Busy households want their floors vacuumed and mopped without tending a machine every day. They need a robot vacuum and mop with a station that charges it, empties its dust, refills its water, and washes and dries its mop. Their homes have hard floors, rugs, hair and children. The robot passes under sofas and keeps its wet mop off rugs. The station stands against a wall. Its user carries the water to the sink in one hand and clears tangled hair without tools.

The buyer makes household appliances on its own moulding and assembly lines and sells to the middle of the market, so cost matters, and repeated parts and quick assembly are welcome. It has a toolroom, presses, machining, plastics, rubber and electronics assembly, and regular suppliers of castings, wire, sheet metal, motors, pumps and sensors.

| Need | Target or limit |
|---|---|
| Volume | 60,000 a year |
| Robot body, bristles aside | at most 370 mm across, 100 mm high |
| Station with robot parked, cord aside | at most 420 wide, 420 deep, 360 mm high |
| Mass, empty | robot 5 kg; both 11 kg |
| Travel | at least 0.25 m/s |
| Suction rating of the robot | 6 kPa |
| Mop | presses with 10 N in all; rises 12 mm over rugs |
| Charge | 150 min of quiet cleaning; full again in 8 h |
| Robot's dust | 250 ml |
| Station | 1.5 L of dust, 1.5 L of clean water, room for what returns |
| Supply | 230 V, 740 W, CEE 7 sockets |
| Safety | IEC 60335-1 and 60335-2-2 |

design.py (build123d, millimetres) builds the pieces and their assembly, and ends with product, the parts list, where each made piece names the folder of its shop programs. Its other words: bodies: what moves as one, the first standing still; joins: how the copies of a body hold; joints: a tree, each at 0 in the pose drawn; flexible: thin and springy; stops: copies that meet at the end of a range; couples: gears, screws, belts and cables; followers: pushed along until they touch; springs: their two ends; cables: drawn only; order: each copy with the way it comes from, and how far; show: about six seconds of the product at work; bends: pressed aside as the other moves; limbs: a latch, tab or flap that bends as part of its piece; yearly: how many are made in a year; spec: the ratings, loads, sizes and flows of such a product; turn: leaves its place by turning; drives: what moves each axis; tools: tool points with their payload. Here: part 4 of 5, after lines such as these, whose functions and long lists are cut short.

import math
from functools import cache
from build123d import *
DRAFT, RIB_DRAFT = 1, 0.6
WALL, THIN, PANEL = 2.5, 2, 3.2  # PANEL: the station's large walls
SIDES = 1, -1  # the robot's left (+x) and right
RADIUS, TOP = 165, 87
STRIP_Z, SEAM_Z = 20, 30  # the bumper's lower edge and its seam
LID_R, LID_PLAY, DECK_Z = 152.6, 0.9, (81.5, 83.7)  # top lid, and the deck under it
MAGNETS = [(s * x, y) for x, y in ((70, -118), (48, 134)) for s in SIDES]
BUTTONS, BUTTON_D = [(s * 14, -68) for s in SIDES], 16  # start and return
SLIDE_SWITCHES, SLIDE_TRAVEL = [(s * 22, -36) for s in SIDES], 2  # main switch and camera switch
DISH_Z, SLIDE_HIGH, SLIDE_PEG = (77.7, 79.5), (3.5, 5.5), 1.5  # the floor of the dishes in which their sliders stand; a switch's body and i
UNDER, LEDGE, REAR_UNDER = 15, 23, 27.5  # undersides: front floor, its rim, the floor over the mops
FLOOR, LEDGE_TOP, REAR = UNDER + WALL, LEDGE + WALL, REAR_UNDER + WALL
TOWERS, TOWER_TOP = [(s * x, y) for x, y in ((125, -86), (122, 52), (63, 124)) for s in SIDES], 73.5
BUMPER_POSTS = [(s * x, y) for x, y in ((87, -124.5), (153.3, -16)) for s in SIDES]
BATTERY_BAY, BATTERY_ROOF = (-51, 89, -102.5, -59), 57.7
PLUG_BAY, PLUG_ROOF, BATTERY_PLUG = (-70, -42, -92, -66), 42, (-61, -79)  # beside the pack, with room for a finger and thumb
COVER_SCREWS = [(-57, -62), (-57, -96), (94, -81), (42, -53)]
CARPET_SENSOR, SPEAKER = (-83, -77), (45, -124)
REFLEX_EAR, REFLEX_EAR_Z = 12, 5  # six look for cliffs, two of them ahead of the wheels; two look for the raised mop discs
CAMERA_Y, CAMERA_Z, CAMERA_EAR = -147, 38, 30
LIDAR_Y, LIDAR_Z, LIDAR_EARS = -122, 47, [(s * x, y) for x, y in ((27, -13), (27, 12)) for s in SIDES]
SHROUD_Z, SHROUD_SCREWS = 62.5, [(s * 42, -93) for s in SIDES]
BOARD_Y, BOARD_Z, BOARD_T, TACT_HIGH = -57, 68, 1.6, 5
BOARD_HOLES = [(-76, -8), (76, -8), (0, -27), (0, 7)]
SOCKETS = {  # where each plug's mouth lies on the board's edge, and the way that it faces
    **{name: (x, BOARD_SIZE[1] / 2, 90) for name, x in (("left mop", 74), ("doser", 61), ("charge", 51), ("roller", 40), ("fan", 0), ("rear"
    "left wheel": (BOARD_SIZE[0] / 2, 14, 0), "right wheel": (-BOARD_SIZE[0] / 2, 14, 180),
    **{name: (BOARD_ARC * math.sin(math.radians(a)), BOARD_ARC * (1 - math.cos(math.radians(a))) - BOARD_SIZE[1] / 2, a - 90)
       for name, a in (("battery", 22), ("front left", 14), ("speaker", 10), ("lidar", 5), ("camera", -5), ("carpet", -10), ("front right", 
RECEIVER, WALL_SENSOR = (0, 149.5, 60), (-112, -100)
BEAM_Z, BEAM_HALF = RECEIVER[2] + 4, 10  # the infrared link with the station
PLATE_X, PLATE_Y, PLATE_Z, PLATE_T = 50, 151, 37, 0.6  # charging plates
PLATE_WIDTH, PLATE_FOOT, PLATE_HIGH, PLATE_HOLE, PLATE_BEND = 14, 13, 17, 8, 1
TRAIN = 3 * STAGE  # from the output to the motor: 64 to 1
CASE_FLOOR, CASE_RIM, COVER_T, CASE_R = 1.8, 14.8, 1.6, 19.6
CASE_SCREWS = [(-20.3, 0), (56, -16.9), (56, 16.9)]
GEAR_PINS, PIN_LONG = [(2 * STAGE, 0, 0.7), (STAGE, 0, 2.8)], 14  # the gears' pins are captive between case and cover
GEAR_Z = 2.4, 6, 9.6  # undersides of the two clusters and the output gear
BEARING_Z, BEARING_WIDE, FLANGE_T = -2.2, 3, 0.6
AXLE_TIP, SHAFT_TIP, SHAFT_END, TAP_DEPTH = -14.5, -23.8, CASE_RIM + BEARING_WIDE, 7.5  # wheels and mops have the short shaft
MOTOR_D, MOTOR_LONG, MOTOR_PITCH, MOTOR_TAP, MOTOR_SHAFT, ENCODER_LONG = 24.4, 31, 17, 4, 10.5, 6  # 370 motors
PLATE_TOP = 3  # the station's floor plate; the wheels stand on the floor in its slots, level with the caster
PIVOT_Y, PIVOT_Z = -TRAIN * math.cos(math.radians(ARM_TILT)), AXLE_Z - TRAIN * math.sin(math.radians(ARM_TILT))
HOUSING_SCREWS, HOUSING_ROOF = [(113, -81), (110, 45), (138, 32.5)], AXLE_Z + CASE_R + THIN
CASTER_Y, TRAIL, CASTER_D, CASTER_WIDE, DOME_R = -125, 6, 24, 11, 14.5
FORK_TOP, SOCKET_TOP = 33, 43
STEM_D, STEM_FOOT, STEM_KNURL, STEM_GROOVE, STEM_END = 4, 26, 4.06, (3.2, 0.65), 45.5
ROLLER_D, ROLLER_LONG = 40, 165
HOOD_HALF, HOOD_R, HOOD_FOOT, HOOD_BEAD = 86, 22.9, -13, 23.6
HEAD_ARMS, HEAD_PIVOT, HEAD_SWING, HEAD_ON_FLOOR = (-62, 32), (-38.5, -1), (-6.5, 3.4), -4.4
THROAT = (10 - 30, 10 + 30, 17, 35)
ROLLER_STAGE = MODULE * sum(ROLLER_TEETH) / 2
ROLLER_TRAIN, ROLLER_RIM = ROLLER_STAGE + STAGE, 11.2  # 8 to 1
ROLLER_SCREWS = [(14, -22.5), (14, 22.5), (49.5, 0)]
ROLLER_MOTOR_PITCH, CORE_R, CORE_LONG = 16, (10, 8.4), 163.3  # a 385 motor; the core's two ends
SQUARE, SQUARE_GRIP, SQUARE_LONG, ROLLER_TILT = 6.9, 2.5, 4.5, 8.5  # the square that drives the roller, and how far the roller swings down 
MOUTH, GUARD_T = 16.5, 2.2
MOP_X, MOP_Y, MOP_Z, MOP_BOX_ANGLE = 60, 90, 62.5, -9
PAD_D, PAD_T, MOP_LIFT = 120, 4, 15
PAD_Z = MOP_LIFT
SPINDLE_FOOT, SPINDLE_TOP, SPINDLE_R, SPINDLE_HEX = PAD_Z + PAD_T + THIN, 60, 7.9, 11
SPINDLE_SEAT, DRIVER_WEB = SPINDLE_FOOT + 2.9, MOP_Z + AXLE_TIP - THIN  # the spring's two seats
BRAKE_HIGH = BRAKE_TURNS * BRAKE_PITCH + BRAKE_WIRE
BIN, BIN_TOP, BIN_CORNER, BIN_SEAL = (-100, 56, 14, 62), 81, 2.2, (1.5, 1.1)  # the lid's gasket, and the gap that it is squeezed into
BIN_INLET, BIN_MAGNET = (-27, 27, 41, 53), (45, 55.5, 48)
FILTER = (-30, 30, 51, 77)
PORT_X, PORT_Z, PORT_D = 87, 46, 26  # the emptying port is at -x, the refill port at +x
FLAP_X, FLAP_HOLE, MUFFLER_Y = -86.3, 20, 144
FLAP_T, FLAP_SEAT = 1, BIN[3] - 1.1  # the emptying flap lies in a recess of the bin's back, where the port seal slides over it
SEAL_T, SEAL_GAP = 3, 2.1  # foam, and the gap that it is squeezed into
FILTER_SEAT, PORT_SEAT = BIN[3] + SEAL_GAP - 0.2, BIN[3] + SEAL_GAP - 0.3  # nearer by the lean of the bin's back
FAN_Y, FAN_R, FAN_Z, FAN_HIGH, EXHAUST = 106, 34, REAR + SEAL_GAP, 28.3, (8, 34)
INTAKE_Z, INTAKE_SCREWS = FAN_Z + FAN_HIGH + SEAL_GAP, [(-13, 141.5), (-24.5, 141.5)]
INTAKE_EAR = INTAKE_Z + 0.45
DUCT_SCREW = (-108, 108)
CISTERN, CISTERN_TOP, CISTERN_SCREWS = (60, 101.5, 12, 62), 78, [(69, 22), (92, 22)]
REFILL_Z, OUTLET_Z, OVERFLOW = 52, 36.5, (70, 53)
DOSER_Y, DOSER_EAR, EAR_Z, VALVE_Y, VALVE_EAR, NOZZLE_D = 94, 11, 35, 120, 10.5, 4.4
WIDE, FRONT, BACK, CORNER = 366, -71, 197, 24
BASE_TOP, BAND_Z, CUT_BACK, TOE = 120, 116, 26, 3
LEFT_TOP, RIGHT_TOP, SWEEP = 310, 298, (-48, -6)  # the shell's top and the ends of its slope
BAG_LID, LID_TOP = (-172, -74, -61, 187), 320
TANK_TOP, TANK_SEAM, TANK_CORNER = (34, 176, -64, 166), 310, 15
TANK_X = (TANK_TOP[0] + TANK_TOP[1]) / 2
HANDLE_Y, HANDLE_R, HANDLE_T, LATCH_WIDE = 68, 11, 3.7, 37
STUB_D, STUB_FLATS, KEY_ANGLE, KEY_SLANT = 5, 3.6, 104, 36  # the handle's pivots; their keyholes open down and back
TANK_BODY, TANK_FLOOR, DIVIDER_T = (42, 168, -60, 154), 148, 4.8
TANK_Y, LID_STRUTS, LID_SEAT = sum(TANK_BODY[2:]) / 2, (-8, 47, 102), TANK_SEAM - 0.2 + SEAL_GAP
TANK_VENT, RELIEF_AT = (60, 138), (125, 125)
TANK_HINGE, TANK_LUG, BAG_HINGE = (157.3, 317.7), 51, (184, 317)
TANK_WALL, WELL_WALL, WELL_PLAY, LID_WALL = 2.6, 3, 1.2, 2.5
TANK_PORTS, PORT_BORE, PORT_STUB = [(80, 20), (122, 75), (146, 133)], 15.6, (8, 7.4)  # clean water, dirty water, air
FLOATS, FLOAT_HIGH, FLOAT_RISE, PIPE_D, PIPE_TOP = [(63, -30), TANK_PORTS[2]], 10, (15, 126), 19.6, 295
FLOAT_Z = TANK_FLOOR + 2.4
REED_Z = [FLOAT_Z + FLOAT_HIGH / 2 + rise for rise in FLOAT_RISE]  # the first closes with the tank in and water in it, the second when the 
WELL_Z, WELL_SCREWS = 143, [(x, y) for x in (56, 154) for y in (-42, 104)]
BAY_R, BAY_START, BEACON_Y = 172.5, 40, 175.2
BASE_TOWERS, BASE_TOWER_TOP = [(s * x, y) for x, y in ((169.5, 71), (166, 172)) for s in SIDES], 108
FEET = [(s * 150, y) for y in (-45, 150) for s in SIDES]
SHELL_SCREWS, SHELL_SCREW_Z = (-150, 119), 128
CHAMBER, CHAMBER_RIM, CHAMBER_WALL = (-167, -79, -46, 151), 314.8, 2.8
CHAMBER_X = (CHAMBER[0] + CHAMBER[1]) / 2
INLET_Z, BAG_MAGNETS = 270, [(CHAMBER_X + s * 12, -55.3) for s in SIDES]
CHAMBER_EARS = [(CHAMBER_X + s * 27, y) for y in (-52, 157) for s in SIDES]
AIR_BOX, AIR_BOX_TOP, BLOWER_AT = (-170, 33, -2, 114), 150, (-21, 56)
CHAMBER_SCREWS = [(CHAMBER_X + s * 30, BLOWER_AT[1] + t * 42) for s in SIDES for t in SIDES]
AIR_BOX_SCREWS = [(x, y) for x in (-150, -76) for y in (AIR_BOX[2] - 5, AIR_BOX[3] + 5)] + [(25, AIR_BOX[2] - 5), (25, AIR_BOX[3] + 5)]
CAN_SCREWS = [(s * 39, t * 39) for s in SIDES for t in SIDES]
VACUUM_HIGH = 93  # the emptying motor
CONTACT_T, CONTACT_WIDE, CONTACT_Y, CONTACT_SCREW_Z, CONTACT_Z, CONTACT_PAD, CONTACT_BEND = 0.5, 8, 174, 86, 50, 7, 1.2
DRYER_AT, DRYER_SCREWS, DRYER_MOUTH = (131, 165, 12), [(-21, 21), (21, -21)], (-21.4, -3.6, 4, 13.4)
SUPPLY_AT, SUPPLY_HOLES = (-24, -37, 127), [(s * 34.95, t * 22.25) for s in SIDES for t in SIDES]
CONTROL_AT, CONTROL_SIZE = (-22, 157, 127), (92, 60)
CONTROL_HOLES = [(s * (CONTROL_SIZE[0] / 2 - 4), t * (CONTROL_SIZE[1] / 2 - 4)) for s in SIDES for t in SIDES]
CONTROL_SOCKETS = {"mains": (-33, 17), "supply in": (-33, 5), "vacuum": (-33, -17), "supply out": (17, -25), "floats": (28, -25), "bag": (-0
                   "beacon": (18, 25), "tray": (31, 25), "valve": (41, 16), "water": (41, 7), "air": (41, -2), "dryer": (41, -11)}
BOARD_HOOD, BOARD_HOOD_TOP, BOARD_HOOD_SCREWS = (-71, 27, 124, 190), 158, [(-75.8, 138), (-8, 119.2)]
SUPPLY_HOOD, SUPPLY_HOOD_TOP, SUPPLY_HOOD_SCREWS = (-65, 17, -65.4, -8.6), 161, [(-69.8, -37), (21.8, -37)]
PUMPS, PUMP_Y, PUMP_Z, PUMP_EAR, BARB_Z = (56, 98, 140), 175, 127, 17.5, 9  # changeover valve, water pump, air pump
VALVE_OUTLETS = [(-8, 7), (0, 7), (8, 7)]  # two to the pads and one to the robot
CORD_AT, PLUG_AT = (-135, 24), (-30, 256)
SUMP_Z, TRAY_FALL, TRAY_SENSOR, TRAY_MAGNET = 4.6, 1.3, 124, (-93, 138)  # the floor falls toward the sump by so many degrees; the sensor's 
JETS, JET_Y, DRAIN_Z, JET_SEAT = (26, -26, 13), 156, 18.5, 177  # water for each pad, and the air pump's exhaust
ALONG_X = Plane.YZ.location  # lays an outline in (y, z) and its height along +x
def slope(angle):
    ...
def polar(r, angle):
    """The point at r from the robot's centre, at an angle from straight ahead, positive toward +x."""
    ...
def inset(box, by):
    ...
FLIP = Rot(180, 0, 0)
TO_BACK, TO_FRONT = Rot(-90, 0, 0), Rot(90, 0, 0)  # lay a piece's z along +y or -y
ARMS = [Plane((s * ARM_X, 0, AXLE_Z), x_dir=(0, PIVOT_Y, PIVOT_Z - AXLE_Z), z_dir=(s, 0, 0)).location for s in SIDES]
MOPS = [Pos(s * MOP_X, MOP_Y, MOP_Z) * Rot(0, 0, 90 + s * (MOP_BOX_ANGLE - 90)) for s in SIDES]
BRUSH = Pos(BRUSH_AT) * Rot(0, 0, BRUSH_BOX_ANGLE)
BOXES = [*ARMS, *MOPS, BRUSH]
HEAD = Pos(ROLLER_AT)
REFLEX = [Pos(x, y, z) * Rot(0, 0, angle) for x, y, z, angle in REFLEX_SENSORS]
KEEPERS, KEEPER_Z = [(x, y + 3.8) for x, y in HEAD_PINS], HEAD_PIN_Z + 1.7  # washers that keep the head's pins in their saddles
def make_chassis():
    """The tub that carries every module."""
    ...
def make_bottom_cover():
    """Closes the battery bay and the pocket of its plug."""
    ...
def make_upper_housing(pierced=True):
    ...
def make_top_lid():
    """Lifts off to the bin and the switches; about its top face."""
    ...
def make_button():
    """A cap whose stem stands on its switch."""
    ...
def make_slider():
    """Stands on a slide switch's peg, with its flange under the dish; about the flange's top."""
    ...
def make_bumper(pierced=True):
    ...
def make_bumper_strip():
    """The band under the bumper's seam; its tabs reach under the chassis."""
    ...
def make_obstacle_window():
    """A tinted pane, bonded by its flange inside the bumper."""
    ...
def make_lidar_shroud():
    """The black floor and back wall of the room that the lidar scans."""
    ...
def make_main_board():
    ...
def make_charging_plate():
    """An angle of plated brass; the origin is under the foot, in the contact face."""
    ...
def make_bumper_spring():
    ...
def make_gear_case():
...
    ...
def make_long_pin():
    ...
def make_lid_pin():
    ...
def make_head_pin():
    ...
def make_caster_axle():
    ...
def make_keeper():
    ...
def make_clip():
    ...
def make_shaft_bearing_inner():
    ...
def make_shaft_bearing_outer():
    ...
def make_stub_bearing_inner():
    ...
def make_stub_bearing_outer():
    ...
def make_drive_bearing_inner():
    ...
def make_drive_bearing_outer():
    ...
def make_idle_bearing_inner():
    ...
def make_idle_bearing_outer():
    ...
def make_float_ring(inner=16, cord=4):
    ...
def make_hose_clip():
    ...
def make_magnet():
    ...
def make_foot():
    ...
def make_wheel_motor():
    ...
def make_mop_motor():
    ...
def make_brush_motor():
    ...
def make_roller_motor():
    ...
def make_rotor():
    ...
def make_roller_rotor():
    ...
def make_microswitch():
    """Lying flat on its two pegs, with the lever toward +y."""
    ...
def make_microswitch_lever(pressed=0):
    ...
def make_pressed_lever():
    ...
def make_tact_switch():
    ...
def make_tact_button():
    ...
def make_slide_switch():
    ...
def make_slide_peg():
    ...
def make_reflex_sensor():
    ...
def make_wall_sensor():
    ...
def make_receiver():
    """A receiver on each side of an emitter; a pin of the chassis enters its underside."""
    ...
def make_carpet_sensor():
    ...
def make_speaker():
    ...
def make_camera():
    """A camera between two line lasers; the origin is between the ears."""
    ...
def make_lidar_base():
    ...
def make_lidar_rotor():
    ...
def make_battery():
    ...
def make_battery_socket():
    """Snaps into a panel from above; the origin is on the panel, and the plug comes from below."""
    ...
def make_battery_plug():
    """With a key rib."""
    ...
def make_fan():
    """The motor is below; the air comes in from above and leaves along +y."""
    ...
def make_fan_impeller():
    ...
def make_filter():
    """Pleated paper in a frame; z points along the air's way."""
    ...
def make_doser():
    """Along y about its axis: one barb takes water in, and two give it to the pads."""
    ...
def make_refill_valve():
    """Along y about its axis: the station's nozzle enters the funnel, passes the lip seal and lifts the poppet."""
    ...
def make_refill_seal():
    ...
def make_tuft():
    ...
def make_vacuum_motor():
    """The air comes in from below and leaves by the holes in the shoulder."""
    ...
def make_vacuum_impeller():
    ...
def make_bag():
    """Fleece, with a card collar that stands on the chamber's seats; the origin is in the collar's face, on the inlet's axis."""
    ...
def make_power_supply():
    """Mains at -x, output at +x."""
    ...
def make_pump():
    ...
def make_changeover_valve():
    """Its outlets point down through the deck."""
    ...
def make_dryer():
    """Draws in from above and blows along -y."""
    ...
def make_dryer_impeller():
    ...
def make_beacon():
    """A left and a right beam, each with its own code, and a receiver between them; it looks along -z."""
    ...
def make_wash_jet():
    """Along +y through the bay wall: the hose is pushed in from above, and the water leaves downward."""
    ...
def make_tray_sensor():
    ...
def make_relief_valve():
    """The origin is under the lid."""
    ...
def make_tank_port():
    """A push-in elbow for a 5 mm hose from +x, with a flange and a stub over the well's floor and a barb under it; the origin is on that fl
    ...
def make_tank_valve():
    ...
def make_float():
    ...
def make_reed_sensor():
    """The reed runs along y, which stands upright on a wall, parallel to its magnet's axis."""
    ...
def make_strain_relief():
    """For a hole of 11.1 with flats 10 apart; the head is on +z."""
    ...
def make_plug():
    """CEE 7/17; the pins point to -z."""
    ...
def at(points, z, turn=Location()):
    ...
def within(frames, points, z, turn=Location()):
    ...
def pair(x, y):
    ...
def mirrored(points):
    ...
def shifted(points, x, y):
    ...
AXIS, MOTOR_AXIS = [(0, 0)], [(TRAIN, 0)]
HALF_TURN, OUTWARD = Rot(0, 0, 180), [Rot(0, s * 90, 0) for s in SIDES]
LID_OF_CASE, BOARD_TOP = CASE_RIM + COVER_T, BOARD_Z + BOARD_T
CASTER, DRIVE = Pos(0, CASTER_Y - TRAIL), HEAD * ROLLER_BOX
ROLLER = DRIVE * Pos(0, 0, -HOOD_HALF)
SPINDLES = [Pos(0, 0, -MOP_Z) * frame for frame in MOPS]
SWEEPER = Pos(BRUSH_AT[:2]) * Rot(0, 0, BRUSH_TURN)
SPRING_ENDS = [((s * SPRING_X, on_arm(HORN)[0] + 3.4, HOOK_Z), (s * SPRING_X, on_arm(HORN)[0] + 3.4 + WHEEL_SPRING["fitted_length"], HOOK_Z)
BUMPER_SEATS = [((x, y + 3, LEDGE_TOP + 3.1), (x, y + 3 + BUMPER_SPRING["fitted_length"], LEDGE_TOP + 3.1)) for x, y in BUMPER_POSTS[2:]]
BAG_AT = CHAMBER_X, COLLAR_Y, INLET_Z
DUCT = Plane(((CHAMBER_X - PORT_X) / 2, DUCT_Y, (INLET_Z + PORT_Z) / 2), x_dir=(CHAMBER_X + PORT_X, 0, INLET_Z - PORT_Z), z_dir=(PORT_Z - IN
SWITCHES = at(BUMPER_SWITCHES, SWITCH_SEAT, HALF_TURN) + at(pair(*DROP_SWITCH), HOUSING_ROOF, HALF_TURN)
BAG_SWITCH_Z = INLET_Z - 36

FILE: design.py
def on_wall(x, y, z, top, lean=RIB_DRAFT):
    """A place on a drafted wall that faces +y and stands at y where its height is top; z points out of the wall."""
    return Pos(x, y - (top - z) * slope(lean), z) * Rot(-90 - lean, 0, 0)


def on_chamber(z):
    """A place on the inside of the bag chamber's back wall; z points out of the wall."""
    return Pos(CHAMBER_X, CHAMBER[3] - CHAMBER_WALL - (CHAMBER_RIM - z) * slope(RIB_DRAFT), z) * Rot(90 - RIB_DRAFT, 0, 0)


WELL_OUTSIDE = inset(TANK_BODY, -WELL_PLAY - WELL_WALL)
REEDS = [Rot(0, 0, 90) * on_wall(FLOATS[0][1], -WELL_OUTSIDE[0], REED_Z[0], RIGHT_TOP - PANEL), on_wall(FLOATS[1][0], WELL_OUTSIDE[3], REED_Z[1], RIGHT_TOP - PANEL)]
BIN_WATCH = on_wall(BIN_MAGNET[0], BIN[3] + 2.9, BIN_MAGNET[2], REAR - 1, -0.5)
TRAY_WATCH = Rot(0, 0, TRAY_SENSOR) * Pos(BAY_R + PANEL + 0.3, 0, PLATE_TOP)
CLIPS = [*at([(PUMPS[1] - 6, PUMP_Y - 13.8), (PUMPS[0], PUMP_Y - 13.8)], PUMP_Z + BARB_Z, TO_FRONT), *at(shifted(VALVE_OUTLETS, PUMPS[0], PUMP_Y), PUMP_Z - 0.8, FLIP),
         Pos(PORT_X, 162.4, REFILL_Z) * TO_BACK]  # on each barb that is under the water pump's pressure

if __name__ == "__main__":
    big, small, long_small, magnet = make_big_screw(), make_small_screw(), make_long_small_screw(), make_magnet()
    cluster_gear, output_gear, motor_pinion, gear_cover, gear_case = make_cluster_gear(), make_output_gear(), make_pinion(), make_gear_cover(), make_gear_case()
    assembly = Compound(children=[
        Location() * make_station_base(),  # Station base-1
        *[p * make_foot() for p in at(FEET, 1.5)],  # Foot
        Location() * make_bay_wall(),  # Bay wall-1
        Pos(-PORT_X, 0, PORT_Z) * TO_BACK * make_port_snout(),  # Port snout-1
        Pos(PORT_X, 0, REFILL_Z) * TO_BACK * make_refill_nozzle(),  # Refill nozzle-1
        Pos(0, BEACON_Y, BEAM_Z) * TO_BACK * make_beacon(),  # Beacon-1
        *[Pos(x, 0, DRAIN_Z) * TO_BACK * make_wash_jet() for x in JETS],  # Wash jet
        Pos(0, 0, DRAIN_Z) * TO_BACK * make_drain_socket(),  # Drain socket-1
        TRAY_WATCH * make_tray_sensor(),  # Tray sensor-1
        Location() * make_drying_duct(),  # Drying duct-1
        *[p * make_dock_contact() for p in at(pair(PLATE_X, CONTACT_Y), CONTACT_SCREW_Z)],  # Dock contact
        *[p * small for p in at(pair(PLATE_X, CONTACT_Y + CONTACT_T), CONTACT_SCREW_Z, TO_BACK)],  # Contact screw
        *[DUCT * Rot(0, turn, 0) * make_duct_half() for turn in (0, 180)],  # Duct half
        DRYER * make_dryer(),  # Dryer-1
        DRYER * Pos(0, 0, 4.5) * make_dryer_impeller(),  # Dryer impeller-1
        *[p * make_long_big_screw() for p in within([DRYER], DRYER_SCREWS, 15)],  # Dryer screw
        on_wall(CORD_AT[0], BACK, CORD_AT[1], BASE_TOP) * make_strain_relief(),  # Strain relief-1
        Pos(*PLUG_AT, 19.25) * Rot(0, -90, 0) * make_plug(),  # Mains plug-1
        Location() * make_station_deck(),  # Station deck-1
        *[p * big for p in at(BASE_TOWERS, BASE_TOWER_TOP - THIN, FLIP)],  # Base screw
        Location() * make_air_box(),  # Air box-1
        *[p * big for p in at(AIR_BOX_SCREWS, PUMP_Z + THIN)],  # Air box screw
        *[p * make_motor_ring() for p in at([(CHAMBER_X, BLOWER_AT[1]), BLOWER_AT], AIR_BOX_TOP) + at([BLOWER_AT], AIR_BOX_TOP + VACUUM_HIGH + 2 * SEAL_GAP - SEAL_T)],  # Motor ring
        Pos(*BLOWER_AT, AIR_BOX_TOP + SEAL_GAP) * make_vacuum_motor(),  # Vacuum motor-1
        Pos(*BLOWER_AT, AIR_BOX_TOP + SEAL_GAP + 19.5) * FLIP * make_vacuum_impeller(),  # Vacuum impeller-1
        Pos(*BLOWER_AT, AIR_BOX_TOP) * make_motor_can(),  # Motor can-1
        *[p * big for p in at(shifted(CAN_SCREWS, *BLOWER_AT), AIR_BOX_TOP + WALL)],  # Can screw
        Location() * make_bag_chamber(),  # Bag chamber-1
        on_chamber(INLET_Z) * make_inlet_seal(),  # Inlet seal-1
        on_chamber(BAG_SWITCH_Z) * make_microswitch(),  # Bag switch-1
        on_chamber(BAG_SWITCH_Z) * make_pressed_lever(),  # Bag switch lever-1
        *[p * big for p in at(CHAMBER_SCREWS, AIR_BOX_TOP + SEAL_GAP + 2.2)],  # Chamber screw
        Pos(SUPPLY_AT) * make_power_supply(),  # Power supply-1
        *[p * big for p in within([Pos(SUPPLY_AT)], SUPPLY_HOLES, BOARD_T)],  # Supply screw
        Pos(CONTROL_AT) * make_control_board(),  # Control board-1
        *[p * big for p in within([Pos(CONTROL_AT)], CONTROL_HOLES, BOARD_T)],  # Control board screw
        Location() * make_board_hood(),  # Board hood-1
        Location() * make_supply_hood(),  # Supply hood-1
        *[p * big for p in at(BOARD_HOOD_SCREWS + SUPPLY_HOOD_SCREWS, PUMP_Z + THIN)],  # Hood screw
        Pos(PUMPS[0], PUMP_Y, PUMP_Z) * make_changeover_valve(),  # Changeover valve-1
        Pos(PUMPS[1], PUMP_Y, PUMP_Z) * make_pump(),  # Water pump-1
        Pos(PUMPS[2], PUMP_Y, PUMP_Z) * make_pump(),  # Air pump-1
        *[p * big for p in at([(x + s * PUMP_EAR, PUMP_Y) for x in PUMPS for s in SIDES], PUMP_Z + THIN)],  # Pump screw
        *[p * make_hose_clip() for p in CLIPS],  # Hose clip
        Location() * make_tank_well(),  # Tank well-1
        *[p * make_tank_port() for p in at(TANK_PORTS, WELL_Z + 2.2, Rot(0, 0, 90))],  # Tank port
        *[p * make_tank_seal() for p in at(TANK_PORTS, WELL_Z + 3.4)],  # Tank seal
        *[p * make_reed_sensor() for p in REEDS],  # Reed sensor
        *[p * big for p in at(WELL_SCREWS, WELL_Z + 2.2)],  # Well screw
        Location() * make_station_shell(),  # Station shell-1
        *[Pos(x, BACK - (SHELL_SCREW_Z - BASE_TOP - 2.75) * slope(RIB_DRAFT), SHELL_SCREW_Z) * TO_BACK * big for x in SHELL_SCREWS],  # Shell screw
        *[p * big for p in at(CHAMBER_EARS, LEFT_TOP)],  # Rim screw
        Pos(BAG_AT) * make_bag(),  # Dust bag-1
        Location() * make_bag_lid(),  # Bag lid-1
        Pos(0, 0, LID_TOP - LID_WALL - 4) * make_bag_lid_seal(),  # Bag lid seal-1
        *[p * magnet for p in at(BAG_MAGNETS, LEFT_TOP - 2)],  # Shell magnet
        *[p * magnet for p in at(BAG_MAGNETS, LEFT_TOP + 0.1)],  # Bag lid magnet
        *[Pos(x - s * 12.4, *BAG_HINGE) * turn * make_long_pin() for x, s, turn in zip(BAG_LID[1::-1], SIDES, OUTWARD)],  # Bag lid pin
        Location() * make_tank(),  # Tank-1
        Pos(*TANK_PORTS[0], TANK_FLOOR + 6) * make_tank_valve(),  # Tank valve-1
        *[p * make_float() for p in at(FLOATS, FLOAT_Z)],  # Float
        *[Pos(x, y, z + FLOAT_HIGH / 2 + 1.85) * make_float_ring() for (x, y), z in zip(FLOATS, REED_Z)],  # Float ring
        Location() * make_tank_lid(),  # Tank lid-1
        Pos(0, 0, LID_SEAT - SEAL_T) * make_tank_gasket(),  # Tank gasket-1
        Pos(*RELIEF_AT, LID_TOP + 0.5 - LID_WALL) * make_relief_valve(),  # Relief valve-1
        Pos(TANK_X, TANK_TOP[2] - 0.1, RIGHT_TOP) * TO_FRONT * make_tank_latch(),  # Tank latch-1
        *[Pos(TANK_X + s * (TANK_LUG - 1), *TANK_HINGE) * turn * make_lid_pin() for s, turn in zip(SIDES, OUTWARD)],  # Tank lid pin
        Location() * make_tank_handle(),  # Tank handle-1
        Location() * make_wash_tray(),  # Wash tray-1
        Location() * make_strainer(),  # Strainer-1
        Pos(*TRAY_MAGNET, PLATE_TOP + 0.1) * magnet,  # Tray magnet-1

        Location() * make_chassis(),  # Chassis-1
        *[p * make_reflex_sensor() for p in REFLEX],  # Reflex sensor
        *[p * small for p in within(REFLEX, [(REFLEX_EAR, 0)], REFLEX_EAR_Z + THIN)],  # Sensor screw
        Pos(*CARPET_SENSOR, FLOOR) * make_carpet_sensor(),  # Carpet sensor-1
        Pos(*SPEAKER, LEDGE_TOP + 0.5) * make_speaker(),  # Speaker-1
        *[p * make_microswitch() for p in SWITCHES],  # Microswitch
        *[p * make_microswitch_lever() for p in SWITCHES],  # Switch lever
        *[p * make_charging_plate() for p in at(pair(PLATE_X, PLATE_Y), PLATE_Z)],  # Charging plate
        *[p * small for p in at(pair(PLATE_X, PLATE_Y - PLATE_HOLE), PLATE_Z + PLATE_T)],  # Plate screw
        CASTER * make_caster_fork(),  # Caster fork-1
        CASTER * Pos(0, 0, CASTER_D / 2) * OUTWARD[0] * make_caster_wheel(),  # Caster wheel-1
        CASTER * Pos(-CASTER_D / 2, 0, CASTER_D / 2) * OUTWARD[0] * make_caster_axle(),  # Caster axle-1
        Pos(0, CASTER_Y, STEM_FOOT) * make_caster_stem(),  # Caster stem-1
        Pos(0, CASTER_Y, SOCKET_TOP + 0.22) * make_clip(),  # Caster clip-1

        HEAD * make_roller_hood(),  # Roller hood-1
        HEAD * Pos(0, 0, HOOD_FOOT) * make_roller_guard(),  # Roller guard-1
        HEAD * Pos(0, MOUTH, HOOD_FOOT - GUARD_T) * make_guard_lip(),  # Guard lip-1
        HEAD * on_wall(sum(THROAT[:2]) / 2, HOOD_BEAD - 0.3, sum(THROAT[2:]) / 2, HOOD_FOOT, -RIB_DRAFT) * make_bellows(),  # Bellows-1

        *[HEAD * Pos(x - s * 2, *HEAD_PIVOT) * turn * make_head_pin() for x, s, turn in zip(HEAD_ARMS[::-1], SIDES, OUTWARD)],  # Head pin
        *[p * make_keeper() for p in at(KEEPERS, KEEPER_Z)],  # Keeper
        *[p * small for p in at(KEEPERS, KEEPER_Z + 0.5)],  # Keeper screw
        ROLLER * make_roller_core(),  # Roller core-1
        ROLLER * make_roller_sleeve(),  # Roller sleeve-1
        HEAD * Pos(-ROLLER_LONG / 2, 0) * ALONG_X * make_idle_cap(),  # Idle cap-1
        ROLLER * Pos(0, 0, -ROLLER_LONG / 2) * make_idle_bearing_inner(),  # Idle bearing inner-1
        ROLLER * Pos(0, 0, -ROLLER_LONG / 2) * make_idle_bearing_outer(),  # Idle bearing outer-1
        DRIVE * make_roller_case(),  # Roller case-1
        DRIVE * Pos(0, 0, ROLLER_RIM) * make_roller_cover(),  # Roller cover-1
        DRIVE * Pos(0, 0, -3) * make_drive_bearing_inner(),  # Drive bearing inner-1
        DRIVE * Pos(0, 0, -3) * make_drive_bearing_outer(),  # Drive bearing outer-1
        DRIVE * make_roller_gear(),  # Roller gear-1
        DRIVE * Pos(ROLLER_STAGE, 0) * make_long_pin(),  # Roller pin-1
        DRIVE * Pos(ROLLER_STAGE, 0, 10.3) * FLIP * make_roller_cluster(),  # Roller cluster-1
        DRIVE * Pos(ROLLER_TRAIN, 0) * make_roller_motor(),  # Roller motor-1
        DRIVE * Pos(ROLLER_TRAIN, 0) * make_roller_rotor(),  # Roller rotor-1
        DRIVE * Pos(ROLLER_TRAIN, 0, 7) * make_roller_pinion(),  # Roller pinion-1
        *[DRIVE * Pos(ROLLER_TRAIN, s * ROLLER_MOTOR_PITCH / 2, CASE_FLOOR) * make_roller_motor_screw() for s in SIDES],  # Roller motor screw
        *[p * long_small for p in within([DRIVE], ROLLER_SCREWS[:2], ROLLER_RIM + COVER_T)],  # Roller case screw
        DRIVE * Pos(*ROLLER_SCREWS[2], ROLLER_RIM + COVER_T) * small,  # Roller cover screw-1

        ARMS[0] * make_left_arm(),  # Left arm-1
        ARMS[1] * make_right_arm(),  # Right arm-1
        *[p * gear_case for p in BOXES[2:]],  # Gear case
        *[p * gear_cover for p in within(BOXES, AXIS, CASE_RIM)],  # Gear cover
        *[p * make_wheel_motor() for p in within(ARMS, MOTOR_AXIS, 0)],  # Wheel motor
        *[p * make_rotor() for p in within(ARMS, MOTOR_AXIS, 0)],  # Wheel rotor
        *[p * make_mop_motor() for p in within(MOPS, MOTOR_AXIS, 0)],  # Mop motor
        *[p * make_rotor() for p in within(MOPS, MOTOR_AXIS, 0)],  # Mop rotor
        BRUSH * Pos(TRAIN, 0) * make_brush_motor(),  # Brush motor-1
        BRUSH * Pos(TRAIN, 0) * make_rotor(),  # Brush rotor-1
        *[p * make_motor_screw() for p in within(BOXES, [(TRAIN, s * MOTOR_PITCH / 2) for s in SIDES], CASE_FLOOR)],  # Motor screw
        *[p * motor_pinion for p in within(BOXES, MOTOR_AXIS, GEAR_Z[0] - 0.3)],  # Pinion
        *[box * Pos(foot) * make_gear_pin() for box in BOXES for foot in GEAR_PINS],  # Gear pin
        *[box * Pos(x, y, z) * cluster_gear for box in BOXES for (x, y, _), z in zip(GEAR_PINS, GEAR_Z)],  # Cluster gear
        *[p * output_gear for p in within(BOXES, AXIS, GEAR_Z[2])],  # Output gear
        *[p * make_axle() for p in ARMS + MOPS],  # Axle
        BRUSH * make_drive_shaft(),  # Drive shaft-1
        *[p * make_shaft_bearing_inner() for p in within(BOXES, AXIS, BEARING_Z)],  # Shaft bearing inner
        *[p * make_shaft_bearing_outer() for p in within(BOXES, AXIS, BEARING_Z)],  # Shaft bearing outer
        *[p * make_stub_bearing_inner() for p in within(BOXES, AXIS, CASE_RIM)],  # Stub bearing inner
        *[p * make_stub_bearing_outer() for p in within(BOXES, AXIS, CASE_RIM)],  # Stub bearing outer
        *[p * big for p in within(ARMS, CASE_SCREWS, LID_OF_CASE)],  # Arm screw
        *[p * make_case_screw() for p in within(BOXES[2:], CASE_SCREWS, LID_OF_CASE)],  # Case screw
        *[p * make_wheel_hub() for p in ARMS],  # Wheel hub
        *[p * make_tyre() for p in ARMS],  # Tyre
        *[p * make_hub_screw() for p in within(ARMS, AXIS, AXLE_TIP - THIN, FLIP) + within([BRUSH], AXIS, SHAFT_TIP - THIN, FLIP) + within(MOPS, AXIS, AXLE_TIP - THIN, FLIP)],  # Hub screw
        Location() * make_left_wheel_housing(),  # Left wheel housing-1
        Location() * make_right_wheel_housing(),  # Right wheel housing-1
        *[p * big for p in at(mirrored(HOUSING_SCREWS), PIVOT_Z + THIN)],  # Housing screw
        *[Pos(start) * TO_BACK * make_wheel_spring() for start, _ in SPRING_ENDS],  # Wheel spring
        SWEEPER * make_brush_hub(),  # Brush hub-1
        *[SWEEPER * p * make_tuft() for p in TUFTS],  # Tuft
        SPINDLES[0] * make_left_cam(),  # Left cam-1
        SPINDLES[1] * make_right_cam(),  # Right cam-1
        Pos(MOP_X, MOP_Y, REAR) * make_cam_brake(),  # Cam brake-1
        Pos(-MOP_X, MOP_Y, REAR + BRAKE_HIGH) * Rot(0, 180, 0) * make_cam_brake(),  # Cam brake-2
        *[p * make_mop_driver() for p in SPINDLES],  # Mop driver
        *[p * make_mop_spindle() for p in SPINDLES],  # Mop spindle
        *[p * make_mop_spring() for p in within(SPINDLES, AXIS, SPINDLE_SEAT)],  # Mop spring
        *[p * magnet for p in within(SPINDLES, AXIS, SPINDLE_FOOT)],  # Spindle magnet
        *[p * magnet for p in within(SPINDLES, AXIS, PAD_Z + PAD_T)],  # Disc magnet
        *[p * make_mop_disc() for p in within(SPINDLES, AXIS, PAD_Z + PAD_T)],  # Mop disc
        *[p * make_mop_pad() for p in within(SPINDLES, AXIS, PAD_Z)],  # Mop pad

        *[p * make_fan_ring() for p in (Pos(0, FAN_Y, REAR), Pos(0, FAN_Y, INTAKE_Z - SEAL_T))],  # Fan ring
        Pos(0, FAN_Y, FAN_Z) * make_fan(),  # Fan-1
        Pos(0, FAN_Y, FAN_Z + 12.5) * make_fan_impeller(),  # Fan impeller-1
        Pos(0, MUFFLER_Y + 10) * TO_FRONT * make_muffler(),  # Muffler-1
        Location() * make_intake_duct(),  # Intake duct-1
        Pos(0, FILTER_SEAT) * TO_FRONT * make_filter_seal(),  # Filter seal-1
        *[p * big for p in at(INTAKE_SCREWS, INTAKE_EAR + 2.15)],  # Intake screw
        Location() * make_emptying_duct(),  # Emptying duct-1
        Pos(FLAP_X, PORT_SEAT, PORT_Z) * TO_FRONT * make_port_seal(),  # Port seal-1
        Pos(*DUCT_SCREW, PORT_Z + 1.13) * big,  # Duct screw-1
        Location() * make_water_tank(),  # Water tank-1
        Pos(0, 0, CISTERN_TOP) * make_water_tank_lid(),  # Water tank lid-1
        *[p * big for p in at(CISTERN_SCREWS, REAR_UNDER, FLIP)],  # Water tank screw
        Pos(PORT_X, DOSER_Y, OUTLET_Z) * make_doser(),  # Dosing pump-1
        Pos(PORT_X + DOSER_EAR, DOSER_Y, EAR_Z + THIN) * small,  # Dosing pump screw-1
        Pos(PORT_X, VALVE_Y, REFILL_Z) * make_refill_valve(),  # Refill valve-1
        Pos(PORT_X, VALVE_Y + 3.5, REFILL_Z) * TO_BACK * make_refill_seal(),  # Refill seal-1
        *[Pos(PORT_X + s * VALVE_EAR, VALVE_Y, REFILL_Z + 1) * big for s in SIDES],  # Valve screw
        Location() * make_bin(),  # Bin-1
        Pos(0, 0, BIN_TOP + BIN_SEAL[1]) * make_bin_lid(),  # Bin lid-1
        Pos(0, 0, BIN_TOP + BIN_SEAL[1] - BIN_SEAL[0]) * make_bin_gasket(),  # Bin gasket-1
        on_wall(0, BIN[2] + 1.8, sum(BIN_INLET[2:]) / 2, BIN_TOP, -RIB_DRAFT) * make_inlet_flap(),  # Inlet flap-1
        Pos(BIN_MAGNET) * Pos(0, 0, -1) * magnet,  # Bin magnet-1
        BIN_WATCH * make_reed_sensor(),  # Bin sensor-1
        Pos(FLAP_X, FLAP_SEAT, PORT_Z) * TO_BACK * make_bin_flap(),  # Bin flap-1
        Pos(0, BIN[3] - 2.2, FILTER[2] - 4) * TO_FRONT * make_filter(),  # Filter-1

        Pos(RECEIVER) * make_receiver(),  # Beacon receiver-1
        Pos(RECEIVER) * Pos(0, 0, THIN) * big,  # Receiver screw-1
        Pos(0, CAMERA_Y, CAMERA_Z) * make_camera(),  # Camera-1
        *[p * big for p in at(pair(CAMERA_EAR, CAMERA_Y), CAMERA_Z + THIN)],  # Camera screw
        Pos(0, LIDAR_Y, LIDAR_Z) * make_lidar_base(),  # Lidar base-1
        Pos(0, LIDAR_Y, LIDAR_Z) * make_lidar_rotor(),  # Lidar rotor-1
        *[p * big for p in at(shifted(LIDAR_EARS, 0, LIDAR_Y), LIDAR_Z + THIN)],  # Lidar screw
        Pos(0, 0, SHROUD_Z) * make_lidar_shroud(),  # Lidar shroud-1
        Pos(*WALL_SENSOR, SHROUD_Z + 1.8) * Rot(0, 0, -50) * make_wall_sensor(),  # Wall sensor-1
        *[p * small for p in at(SHROUD_SCREWS, SHROUD_Z + 1.8)],  # Shroud screw
        Pos(0, BOARD_Y, BOARD_Z) * make_main_board(),  # Main board-1
        *[p * big for p in at(shifted(BOARD_HOLES, 0, BOARD_Y), BOARD_TOP)],  # Board screw
        *[p * make_tact_switch() for p in at(BUTTONS, BOARD_TOP)],  # Tact switch
        *[p * make_tact_button() for p in at(BUTTONS, BOARD_TOP)],  # Tact plunger
        *[p * make_slide_switch() for p in at(SLIDE_SWITCHES, BOARD_TOP)],  # Slide switch
        *[p * make_slide_peg() for p in at(shifted(SLIDE_SWITCHES, -SLIDE_TRAVEL / 2, 0), BOARD_TOP)],  # Slide peg
        *[p * make_slider() for p in at(shifted(SLIDE_SWITCHES, -SLIDE_TRAVEL / 2, 0), DISH_Z[0] - 0.2)],  # Slider
        *[p * make_button() for p in at(BUTTONS, BOARD_TOP + TACT_HIGH)],  # Button
        Location() * make_bumper(),  # Bumper-1
        Location() * make_obstacle_window(),  # Obstacle window-1
        Location() * make_bumper_strip(),  # Bumper strip-1
        *[p * small for p in at(BUMPER_POSTS, STRIP_Z + 1.2, FLIP)],  # Bumper screw
        *[Pos(start) * TO_BACK * make_bumper_spring() for start, _ in BUMPER_SEATS],  # Bumper spring
        Location() * make_upper_housing(),  # Upper housing-1
        *[p * magnet for p in at(MAGNETS, DECK_Z[1] - 2)],  # Deck magnet
        *[p * big for p in at(TOWERS, TOWER_TOP - THIN, FLIP)],  # Tower screw
        Pos(0, 0, TOP) * make_top_lid(),  # Top lid-1
        *[p * magnet for p in at(MAGNETS, DECK_Z[1])],  # Lid magnet
        Pos(sum(BATTERY_BAY[:2]) / 2, sum(BATTERY_BAY[2:]) / 2, UNDER + 2.7) * make_battery(),  # Battery-1
        Pos(*BATTERY_PLUG, PLUG_ROOF) * make_battery_socket(),  # Battery socket-1
        Pos(*BATTERY_PLUG, PLUG_ROOF) * make_battery_plug(),  # Battery plug-1
        Pos(0, 0, UNDER) * make_bottom_cover(),  # Bottom cover-1
        *[p * small for p in at(COVER_SCREWS, UNDER - THIN, FLIP)],  # Cover screw
    ])

# ================================================================ product
UP, DOWN, AHEAD, ASTERN, LEFT, RIGHT = (0, 0, 1), (0, 0, -1), (0, -1, 0), (0, 1, 0), (1, 0, 0), (-1, 0, 0)
WHITE, GREY, BLACK, CREAM = "#f4f4f4 plastic", "#3b3b3c plastic", "black plastic", "#efe9d8 plastic"
POWER, RETURN, SIGNAL, SHEATH, HOSE = "red rubber", "black rubber", "grey rubber", "black rubber", "white rubber"
SIDE_NAMES, FLOAT_NAMES, OUT_OF_BAY = ("left", "right"), ("clean float", "dirty float"), {"travel": 340}
TRAINS = ["left wheel", "right wheel", "left mop", "right mop", "side brush"]
CARRIERS = ["left arm", "right arm", "robot", "robot", "robot"]
CASES, SHAFTS = ["Left arm-1", "Right arm-1", "Gear case-1", "Gear case-2", "Gear case-3"], ["Axle-1", "Axle-2", "Axle-3", "Axle-4", "Drive shaft-1"]
MOTORS = [(f"{kind} motor-{k}", f"{kind} rotor-{k}") for kind, k in (("Wheel", 1), ("Wheel", 2), ("Mop", 1), ("Mop", 2), ("Brush", 1))]
SWITCH_NAMES = [f"{side} {kind} switch" for kind in ("bumper", "drop") for side in SIDE_NAMES]
CAMS, WHEEL_HOUSINGS = ["Left cam-1", "Right cam-1"], ["Left wheel housing-1", "Right wheel housing-1"]


def made(material, finish, *names, **more):
    return {name: {"folder": name.lower().replace(" ", "_"), "material": material, "finish": finish, **more} for name in names}


def standard(size, *names):
    return {name: {"bought": size} for name in names}


def unit(title, finish, material, **grams):
    """A bought unit; each further word names one of its pieces and gives its mass."""
    return {name.replace("_", " "): {"bought": title, "finish": finish, "material": material, "grams": g} for name, g in grams.items()}


def motor(title, thread, pitch, **grams):
    pieces = unit(title, "zinc steel", "steel", **grams)
    next(iter(pieces.values()))["threads"] = [{"male": False, "d": thread, "pitch": {3: 0.5, 2.5: 0.45}[thread], "from": [0, s * pitch / 2, 0], "to": [0, s * pitch / 2, -MOTOR_TAP]} for s in SIDES]
    return pieces


def copies(name, count, first=1):
    return [f"{name}-{k}" for k in range(first, first + count)]


def share(name, count, k):
    """The copies that go to the k-th module, of which each takes count."""
    return copies(name, count, count * (k - 1) + 1)


def point(frame, x=0, y=0, z=0):
    return [round(v, 3) for v in (frame * Pos(x, y, z)).position]


def way(frame, sign=1):
    return [round(sign * v, 4) for v in frame.z_axis.direction]


def put(names, direction=UP, travel=40, **more):
    return {"put": [names] if isinstance(names, str) else names, "from": list(direction), "travel": travel, **more}


def module(name, first, steps, direction=UP, travel=80, **more):
    """Built aside on its first piece, then put in as one."""
    return [{"group": name, "steps": [{"put": [first] if isinstance(first, str) else first}, *steps]}, put("@" + name, direction, travel, **more)]


def listed(steps):
    return [name for step in steps for name in (listed(step["steps"]) if "group" in step else step["put"]) if name[0] != "@"]


def joint(name, kind, on, where, axis, span=None, **more):
    return {"name": name, "type": kind, "on": on, "moves": name, "at": list(where), "axis": list(axis), **({"range": list(span)} if span else {}), **more}


def stop(name, value, *between):
    return {"joint": name, "at": value, "between": list(between)}


def drive(name, by, rated, peak, rpm, **more):
    return {"joint": name, "by": list(by), "rated": rated, "peak": peak, "speed": 6 * rpm, **more}


def bearing(name, k=1):
    return [f"{name} bearing inner-{k}", f"{name} bearing outer-{k}"]


def local(frame, where, direction):
    """A cable's end, given in a piece's frame: its point and the way that the cable runs there."""
    return point(frame, *where), [round(v, 4) for v in (frame * Pos(direction)).position - frame.position]


def main_socket(name, aside=0):
    x, y, facing = SOCKETS[name]
    return local(Pos(x, BOARD_Y + y, BOARD_TOP) * Rot(0, 0, facing), (-2, aside, 2.5), LEFT)


def control_socket(name, aside=0, direction=UP):
    return local(Pos(CONTROL_AT) * Pos(CONTROL_SOCKETS[name]), (aside, 0, BOARD_T + 2.5), direction)


def barb(k, x, direction):
    return (PUMPS[k] + x, PUMP_Y - 13.5, PUMP_Z + BARB_Z), direction


def on_outlet(k):
    return local(Pos(PUMPS[0], PUMP_Y, PUMP_Z), (*VALVE_OUTLETS[k], 0), DOWN)


def in_jet(k):
    return (JETS[k], JET_SEAT + 5, DRAIN_Z + 1), DOWN


def in_port(k):
    """Where a hose ends in the elbow under the tank; the dirty water's comes in, and the others go out."""
    return (TANK_PORTS[k][0], TANK_PORTS[k][1] + 2, PUMP_Z + BARB_Z), AHEAD if k == 1 else ASTERN


def cable(body, finish, d, start, *through, to=None, aside=(0, 0)):
    """From one end by its points to the other end, which may lie on another body; aside: its place in a bundle that follows those points."""
    *middle, end = through
    points = [Vector(p) for p in (start[0], *middle, end[0])]
    ways = [Vector(start[1]), *(((b - a).normalized() + (c - b).normalized()).normalized() for a, b, c in zip(points, points[1:], points[2:])), Vector(end[1])]
    side = ways[0].cross(Vector(ASTERN if ways[0].Z else UP))
    for k, (last, w) in enumerate(zip(ways, ways[1:]), 1):
        side -= (last + w) * (side.dot(w) / (1 + last.dot(w)))
        points[k] += w.cross(side) * aside[0] - side * aside[1]
    stations = zip([body] * (len(points) - 1) + [to or body], points, ways)
    return {"d": d, "finish": finish, "through": [[on, [round(v, 3) for v in p], [round(v, 4) for v in w]] for on, p, w in stations]}


def leads(body, d, socket, pins, *through, to=None):
    """A red and a black lead from their pins, side by side and d over all; from a third place, the sheathed cores of an encoder or a data line."""
    core, plug = round(d * (0.48 if len(pins) == 2 else 0.45), 2), main_socket if body == "robot" else control_socket
    return [cable(body, finish, core, plug(socket, pin), *through, to=to, aside=polar(math.copysign(d - core, pins[1] - pins[0]) / 2, 360 / len(pins) * k))
            for k, (finish, pin) in enumerate(zip((POWER, RETURN, SIGNAL), pins))]


def gearbox(k):
    """The steps that fill the k-th gear case."""
    front, back = way(BOXES[k - 1]), way(BOXES[k - 1], -1)
    first, second = share("Cluster gear", 2, k)
    return [put(bearing("Shaft", k), front, 30), put(list(MOTORS[k - 1]), back, 50), put(share("Motor screw", 2, k), front, 25), put(f"Pinion-{k}", front, 20),
            put(share("Gear pin", 2, k), front, 20), put(first, front, 20), put(second, front, 20), put(SHAFTS[k - 1], back, 60), put(f"Output gear-{k}", front, 15),
            *module(f"cover {k}", f"Gear cover-{k}", [put(bearing("Stub", k), back, 10)], front, 15)]


def wheel_module(k):
    front, back = way(ARMS[k - 1]), way(ARMS[k - 1], -1)
    tyre = module(f"wheel {k}", f"Wheel hub-{k}", [{"put": [f"Tyre-{k}"], "in_place": "poured"}], back, 45)  # the tyre is injected round the hub
    return module(f"arm {k}", CASES[k - 1], [*gearbox(k), put(share("Arm screw", 3, k), front, 15), *tyre, put(f"Hub screw-{k}", back, 20)])


def mop_module(k):
    return [put(CAMS[k - 1], UP, 80), *module(f"spindle {k}", f"Mop spindle-{k}", [put(f"Spindle magnet-{k}", DOWN, 10)]),
            put(f"Mop spring-{k}", UP, 60), *module(f"mop drive {k}", CASES[k + 1], [*gearbox(k + 2), put(f"Mop driver-{k}", DOWN, 20), put(f"Hub screw-{k + 3}", DOWN, 35)])]


ROLLER_HEAD = [
    put("Head pin-1", LEFT, 15), put("Head pin-2", RIGHT, 15), put("Bellows-1", ASTERN, 15),
    *module("roller drive", "Roller case-1", [
        put(bearing("Drive"), RIGHT, 10), put(["Roller motor-1", "Roller rotor-1"], RIGHT, 20), put(copies("Roller motor screw", 2), LEFT, 20), put("Roller gear-1", LEFT, 30),
        put("Roller pin-1", LEFT, 15), put("Roller cluster-1", LEFT, 15), put("Roller pinion-1", LEFT, 10), put("Roller cover-1", LEFT, 10), put("Roller cover screw-1", LEFT, 10)], LEFT, 50),
    put(copies("Roller case screw", 2), LEFT, 25)]

# With the guard off, the roller swings down about its driven end and is drawn off the square
SWUNG = math.radians(ROLLER_TILT)
ROLLER_AND_GUARD = [
    {"group": "roller", "steps": [{"put": ["Roller core-1"]}, {"put": ["Roller sleeve-1"], "in_place": "poured"},  # the sleeve is pressed round the core in a mould
                                  put(bearing("Idle"), RIGHT, 10), put("Idle cap-1", RIGHT, 15)]},
    {"put": ["@roller"], "turn": {"at": point(HEAD, CORE_LONG - ROLLER_LONG / 2 - 1), "axis": list(AHEAD), "angle": ROLLER_TILT},
     "path": [[round(-7.3 * math.cos(SWUNG), 2), 0, round(-7.3 * math.sin(SWUNG), 2)], [0, 0, -50]]},
    *module("guard", "Roller guard-1", [put("Guard lip-1", DOWN, 10)], DOWN, 25)]

ROBOT_ORDER = [
    put(copies("Reflex sensor", 8) + ["Carpet sensor-1", "Speaker-1", "Battery socket-1"] + copies("Charging plate", 2), UP, 60), put(["Bin sensor-1", *copies("Cam brake", 2)], UP, 50),
    put(copies("Sensor screw", 8) + copies("Plate screw", 2), UP, 60),
    *(put([f"Microswitch-{k}", f"Switch lever-{k}"], UP, 60) for k in (1, 2)),
    *module("caster", "Caster fork-1", [put("Caster stem-1", UP, 15), put("Caster wheel-1", DOWN, 30), put("Caster axle-1", LEFT, 30)], DOWN, 40), put("Caster clip-1", AHEAD, 45),
    *module("head", "Roller hood-1", ROLLER_HEAD), put(copies("Keeper", 2), UP, 60), put(copies("Keeper screw", 2), UP, 60),
    *wheel_module(1), *wheel_module(2), put(WHEEL_HOUSINGS, UP, 60), put(copies("Housing screw", 6), UP, 60),
    *(put([f"Microswitch-{k}", f"Switch lever-{k}"], UP, 30) for k in (3, 4)), put(copies("Wheel spring", 2), UP, 20),
    *module("water tank", "Water tank-1", [put("Water tank lid-1", UP, 10)], UP, 60), put(copies("Water tank screw", 2), DOWN, 30),
    put("Dosing pump-1", UP, 60), put(["Refill valve-1", "Refill seal-1"], UP, 60), put(["Dosing pump screw-1", *copies("Valve screw", 2)], UP, 60),
    *module("emptying duct", "Emptying duct-1", [put("Port seal-1", AHEAD, 10)], UP, 60), put("Duct screw-1"),
    put("Fan ring-1", UP, 60), put(["Fan-1", "Fan impeller-1"], UP, 60), put("Muffler-1", UP, 60),
    *module("intake", "Intake duct-1", [put("Filter seal-1", AHEAD, 10), put("Fan ring-2", DOWN, 20)], UP, 40), put(copies("Intake screw", 2), UP, 30),
    put(copies("Bumper spring", 2), UP, 60), *module("bumper", "Bumper-1", [put("Obstacle window-1", ASTERN, 15)], UP, 70), put("Bumper strip-1", DOWN, 30), put(copies("Bumper screw", 4), DOWN, 30),
    *mop_module(1), *mop_module(2), *module("brush drive", CASES[4], gearbox(5)), put(copies("Case screw", 9), UP, 60),
    put(["Beacon receiver-1", "Camera-1"], UP, 50), put(["Receiver screw-1", *copies("Camera screw", 2)], UP, 50), put(["Lidar base-1", "Lidar rotor-1"]), put(copies("Lidar screw", 4)),
    *module("shroud", "Lidar shroud-1", [put("Wall sensor-1", UP, 25)], UP, 30), put(copies("Shroud screw", 2), UP, 30),
    *module("board", "Main board-1", [put([f"{body}-{k}", f"{moving}-{k}"], UP, 10) for body, moving in (("Tact switch", "Tact plunger"), ("Slide switch", "Slide peg")) for k in (1, 2)], UP, 25),
    put(copies("Board screw", 4), UP, 30), put(copies("Button", 2) + copies("Slider", 2), UP, 20),
    *module("housing", "Upper housing-1", [put(copies("Deck magnet", 4), UP, 10)], UP, 70), put(copies("Tower screw", 6), DOWN, 85),
    put("Battery-1", DOWN, 60), put("Battery plug-1", DOWN, 40), put("Bottom cover-1", DOWN, 20), put(copies("Cover screw", 4), DOWN, 20), *ROLLER_AND_GUARD,
    *module("brush", "Brush hub-1", [put(f"Tuft-{k}", way(SWEEPER * place), 15) for k, place in enumerate(TUFTS, 1)], DOWN, 30), put("Hub screw-3", DOWN, 30),
    *(step for k in (1, 2) for step in module(f"disc {k}", f"Mop disc-{k}", [put(f"Disc magnet-{k}", DOWN, 10), put(f"Mop pad-{k}", DOWN, 10)], DOWN, 30)),
    *module("bin", "Bin-1", [put("Bin flap-1", ASTERN, 10), put("Bin magnet-1", DOWN, 20), {"put": ["Inlet flap-1"], "path": [[0, 5, 0], [0, 0, 50]]}, put("Filter-1"),
                             *module("bin lid", "Bin lid-1", [put("Bin gasket-1", DOWN, 20)], UP, 20)], UP, 60),
    *module("top lid", "Top lid-1", [put(copies("Lid magnet", 4), DOWN, 10)], UP, 10)]

STATION_ORDER = [
    {"put": ["Station base-1"]}, put(copies("Foot", 4), DOWN, 10), put("Strain relief-1", ASTERN, 20), put("Mains plug-1"), put(["Drying duct-1", "Tray sensor-1"], UP, 125),
    *module("bay", "Bay wall-1", [put("Port snout-1", ASTERN, 70), put(["Refill nozzle-1", "Beacon-1", "Drain socket-1", *copies("Wash jet", 3)], ASTERN, 60), put("Hose clip-6", ASTERN, 15),
                                  put(copies("Dock contact", 2), ASTERN, 40), put(copies("Contact screw", 2), ASTERN, 15), *module("duct", "Duct half-1", [put("Duct half-2", way(DUCT, -1), 20)], ASTERN, 30)], UP, 125),
    put(["Dryer-1", "Dryer impeller-1"], UP, 115), put(copies("Dryer screw", 2), UP, 120),
    put("Station deck-1", UP, 190), put(copies("Base screw", 4), DOWN, 120), put("Air box-1"), put(copies("Air box screw", 6)), put(copies("Motor ring", 2), UP, 10),
    put(["Vacuum motor-1", "Vacuum impeller-1"], UP, 20), *module("can", "Motor can-1", [put("Motor ring-3", DOWN, 110)], UP, 110), put(copies("Can screw", 4), UP, 110),
    put(["Power supply-1", "Control board-1", "Water pump-1", "Air pump-1"], UP, 170), *module("valve", "Changeover valve-1", [put(copies("Hose clip", 3, 3), DOWN, 15)], UP, 170),
    put(copies("Hose clip", 2), AHEAD, 15), put(copies("Supply screw", 4) + copies("Control board screw", 4) + copies("Pump screw", 6), UP, 170),
    put(["Board hood-1", "Supply hood-1"], UP, 170), put(copies("Hood screw", 4), UP, 170),
    {"group": "chamber", "steps": [{"put": ["Bag chamber-1"]}, *({"put": names, "path": [[0, -5, 0], [0, 0, 90]]} for names in (["Bag switch-1", "Bag switch lever-1"], ["Inlet seal-1"]))]},
    {"put": ["@chamber"], "path": [[0, -8, 0], [0, 0, 140]]}, put(copies("Chamber screw", 4), UP, 175),

    *module("well", "Tank well-1", [put(copies("Tank port", 3), UP, 170), put(copies("Tank seal", 3), UP, 170), put("Reed sensor-1", RIGHT, 10), put("Reed sensor-2", ASTERN, 10)], UP, 190),
    put(copies("Well screw", 4), UP, 180),
    put("Station shell-1", UP, 200), put(copies("Shell screw", 2), ASTERN, 15), put(copies("Rim screw", 4) + copies("Shell magnet", 2), UP, 20), put("Dust bag-1", UP, 165),
    *module("bag lid", "Bag lid-1", [put(["Bag lid seal-1", *copies("Bag lid magnet", 2)], DOWN, 15)], UP, 15), put("Bag lid pin-1", LEFT, 15), put("Bag lid pin-2", RIGHT, 15),
    *module("tank", "Tank-1", [put("Tank valve-1", DOWN, 20), put(copies("Float", 2), UP, 175), put(copies("Float ring", 2), UP, 150),
                               {"put": ["Tank handle-1"], "turn": {"at": [TANK_X, HANDLE_Y, TANK_SEAM], "axis": list(LEFT), "angle": KEY_ANGLE},
                                "path": [[0, 8, round(-8 * slope(KEY_SLANT), 2)], [0, 150, 0]]},
                               *module("tank lid", "Tank lid-1", [put(["Tank gasket-1", "Relief valve-1"], DOWN, 15), put("Tank latch-1", AHEAD, 10)], UP, 30),
                               *({"put": [name], "path": [[s * 8.9, 0, 0], [0, 0, -40], [s * 20, 0, 0]]} for name, s in zip(copies("Tank lid pin", 2), SIDES))], UP, 180),
    *module("tray", "Wash tray-1", [put("Strainer-1", UP, 25), put("Tray magnet-1", DOWN, 10)], AHEAD, 270)]

MOVING = {
    "caster": ["Caster fork-1", "Caster stem-1", "Caster clip-1", "Caster axle-1"], "caster wheel": ["Caster wheel-1"],
    "head": ["Roller hood-1", "Roller guard-1", "Guard lip-1", "Bellows-1", "Idle cap-1", "Idle bearing inner-1", "Drive bearing outer-1", "Roller case-1", "Roller cover-1", "Roller cover screw-1", "Roller pin-1",
             "Roller motor-1", *copies("Head pin", 2), *copies("Roller motor screw", 2), *copies("Roller case screw", 2)],
    "roller": ["Roller gear-1", "Roller core-1", "Roller sleeve-1", "Idle bearing outer-1", "Drive bearing inner-1"],
    "roller cluster": ["Roller cluster-1"], "roller rotor": ["Roller rotor-1", "Roller pinion-1"],
    "lidar": ["Lidar rotor-1"], "fan": ["Fan impeller-1"], "bumper": ["Bumper-1", "Bumper strip-1", "Obstacle window-1", *copies("Bumper screw", 4)],
    "top lid": ["Top lid-1", *copies("Lid magnet", 4)], "bin": ["Bin-1", "Bin lid-1", "Bin gasket-1", "Bin flap-1", "Inlet flap-1", "Bin magnet-1", "Filter-1"],
    "start button": ["Button-1", "Tact plunger-1"], "return button": ["Button-2", "Tact plunger-2"], "main switch": ["Slider-1", "Slide peg-1"], "camera switch": ["Slider-2", "Slide peg-2"],
    **{name: [f"Switch lever-{k}"] for k, name in enumerate(SWITCH_NAMES, 1)}}
for k, train in enumerate(TRAINS, 1):
    MOVING |= {train: [SHAFTS[k - 1], f"Output gear-{k}", bearing("Shaft", k)[0], bearing("Stub", k)[0]], f"{train} rotor": [MOTORS[k - 1][1], f"Pinion-{k}"],
               f"{train} first": [f"Cluster gear-{2 * k - 1}"], f"{train} second": [f"Cluster gear-{2 * k}"]}
for k, side in enumerate(SIDE_NAMES, 1):
    MOVING[f"{side} wheel"] += [f"Wheel hub-{k}", f"Tyre-{k}", f"Hub screw-{k}"]
    MOVING[f"{side} mop"] += [f"Mop spring-{k}", f"Mop driver-{k}", f"Hub screw-{k + 3}"]
    MOVING |= {f"{side} arm": [CASES[k - 1], f"Gear cover-{k}", MOTORS[k - 1][0], bearing("Shaft", k)[1], bearing("Stub", k)[1], *share("Gear pin", 2, k), *share("Motor screw", 2, k), *share("Arm screw", 3, k)],
               f"{side} cam": [CAMS[k - 1]], f"{side} lift": [f"{name}-{k}" for name in ("Mop spindle", "Spindle magnet", "Disc magnet", "Mop disc", "Mop pad")]}
MOVING["side brush"] += ["Brush hub-1", "Hub screw-3", *copies("Tuft", 2)]

product = {
    "name": "Robot vacuum and mop with emptying and washing station",
    "yearly": 60000,
    "pieces": {
        **made("ABS", WHITE, "Station shell", "Bumper", "Bumper strip"), **made("PC-ABS", WHITE, "Upper housing"), **made("PC", WHITE, "Button", "Slider", "Top lid"),
        **made("ABS", GREY, "Station base", "Drying duct", "Bay wall", "Bag lid", "Tank", "Tank lid", "Tank latch", "Wash tray", "Strainer", "Bag chamber", "Tank well", "Air box",
               "Duct half", "Refill nozzle", "Mop disc", "Wheel hub", "Roller guard", "Bin lid"),
        **made("ABS", BLACK, "Chassis", "Bottom cover", "Lidar shroud", "Left wheel housing", "Right wheel housing", "Roller hood", "Intake duct", "Emptying duct"),
        **made("PA6-GF30", BLACK, "Left arm", "Right arm", "Gear case", "Gear cover", "Roller case"), **made("PA6-GF30", GREY, "Tank handle", "Roller core"),
        **made("ABS V0", BLACK, "Motor can", "Board hood", "Supply hood"), **made("ABS V0", GREY, "Station deck"),
        **made("PC", "#15151a plastic", "Obstacle window"), **made("ABS", "clear", "Bin", "Water tank", "Water tank lid"),
        **made("acetal (POM)", CREAM, "Pinion", "Roller pinion", "Cluster gear", "Roller cluster", "Output gear", "Roller gear", "Left cam", "Right cam", "Mop driver"),
        **made("acetal (POM)", GREY, "Idle cap"), **made("PA6", BLACK, "Caster fork", "Caster wheel", "Brush hub", "Roller cover", "Mop spindle"),
        **made("TPE", "black rubber", "Tyre", "Port snout", "Guard lip", "Drain socket"), **made("silicone", "#4a4a4e rubber", "Roller sleeve", "Tank seal"),
        **made("rubber EPDM", "black rubber", "Bellows", "Bin flap", "Inlet flap"),
        **made("foam", "black rubber", "Filter seal", "Port seal", "Fan ring", "Muffler", "Bag lid seal", "Inlet seal", "Bin gasket"),  # soft polyurethane
        **made("foam", "black rubber", "Tank gasket", "Motor ring"),  # closed-cell EPDM, ASTM D1056 2A1
        **made("felt", "#d9dde0 felt", "Mop pad"),
        **made("stainless steel 303", "stainless steel", "Axle", "Drive shaft"),
        **made("stainless steel 304", "stainless steel", "Caster stem", "Wheel spring", "Bumper spring"), **made("stainless steel 304", "stainless steel", "Cam brake", flexible=True),
        **made("spring steel", "steel", "Mop spring"),
        **made("brass C260", "nickel", "Charging plate"), **made("phosphor bronze", "nickel", "Dock contact", flexible=True), **made("FR4", "green circuit board", "Main board", "Control board"),
        **standard("TAPPING 2.9x9.5", *(f"{name} screw" for name in ("Base", "Air box", "Can", "Chamber", "Supply", "Control board", "Hood", "Pump", "Well", "Shell", "Rim", "Arm", "Housing", "Intake", "Duct",
                                                                     "Water tank", "Valve", "Receiver", "Camera", "Lidar", "Board", "Tower"))),
        **standard("TAPPING 2.2x6.5", *(f"{name} screw" for name in ("Contact", "Sensor", "Plate", "Keeper", "Roller cover", "Dosing pump", "Shroud", "Bumper", "Cover"))),
        **standard("TAPPING 2.9x25", "Case screw"), **standard("TAPPING 2.9x22", "Dryer screw"), **standard("TAPPING 2.2x19", "Roller case screw"),
        **standard("ISO7045 M3x5", "Motor screw"), **standard("ISO7045 M3x8", "Hub screw"), **standard("ISO7045 M2.5x5", "Roller motor screw"),  # these three with a locking patch
        **standard("ISO7089 M3", "Keeper"), **standard("DIN6799 3.2", "Caster clip"),
        **standard("ISO2338 2x14", "Gear pin"), **unit("knurled pin 2 x 12", "steel", "stainless steel", Roller_pin=0.3, Bag_lid_pin=0.3), **unit("knurled pin 2 x 8", "steel", "stainless steel", Tank_lid_pin=0.2),
        **unit("knurled pin 3 x 12", "steel", "steel", Head_pin=0.65), **unit("knurled pin 3 x 24", "steel", "steel", Caster_axle=1.3),
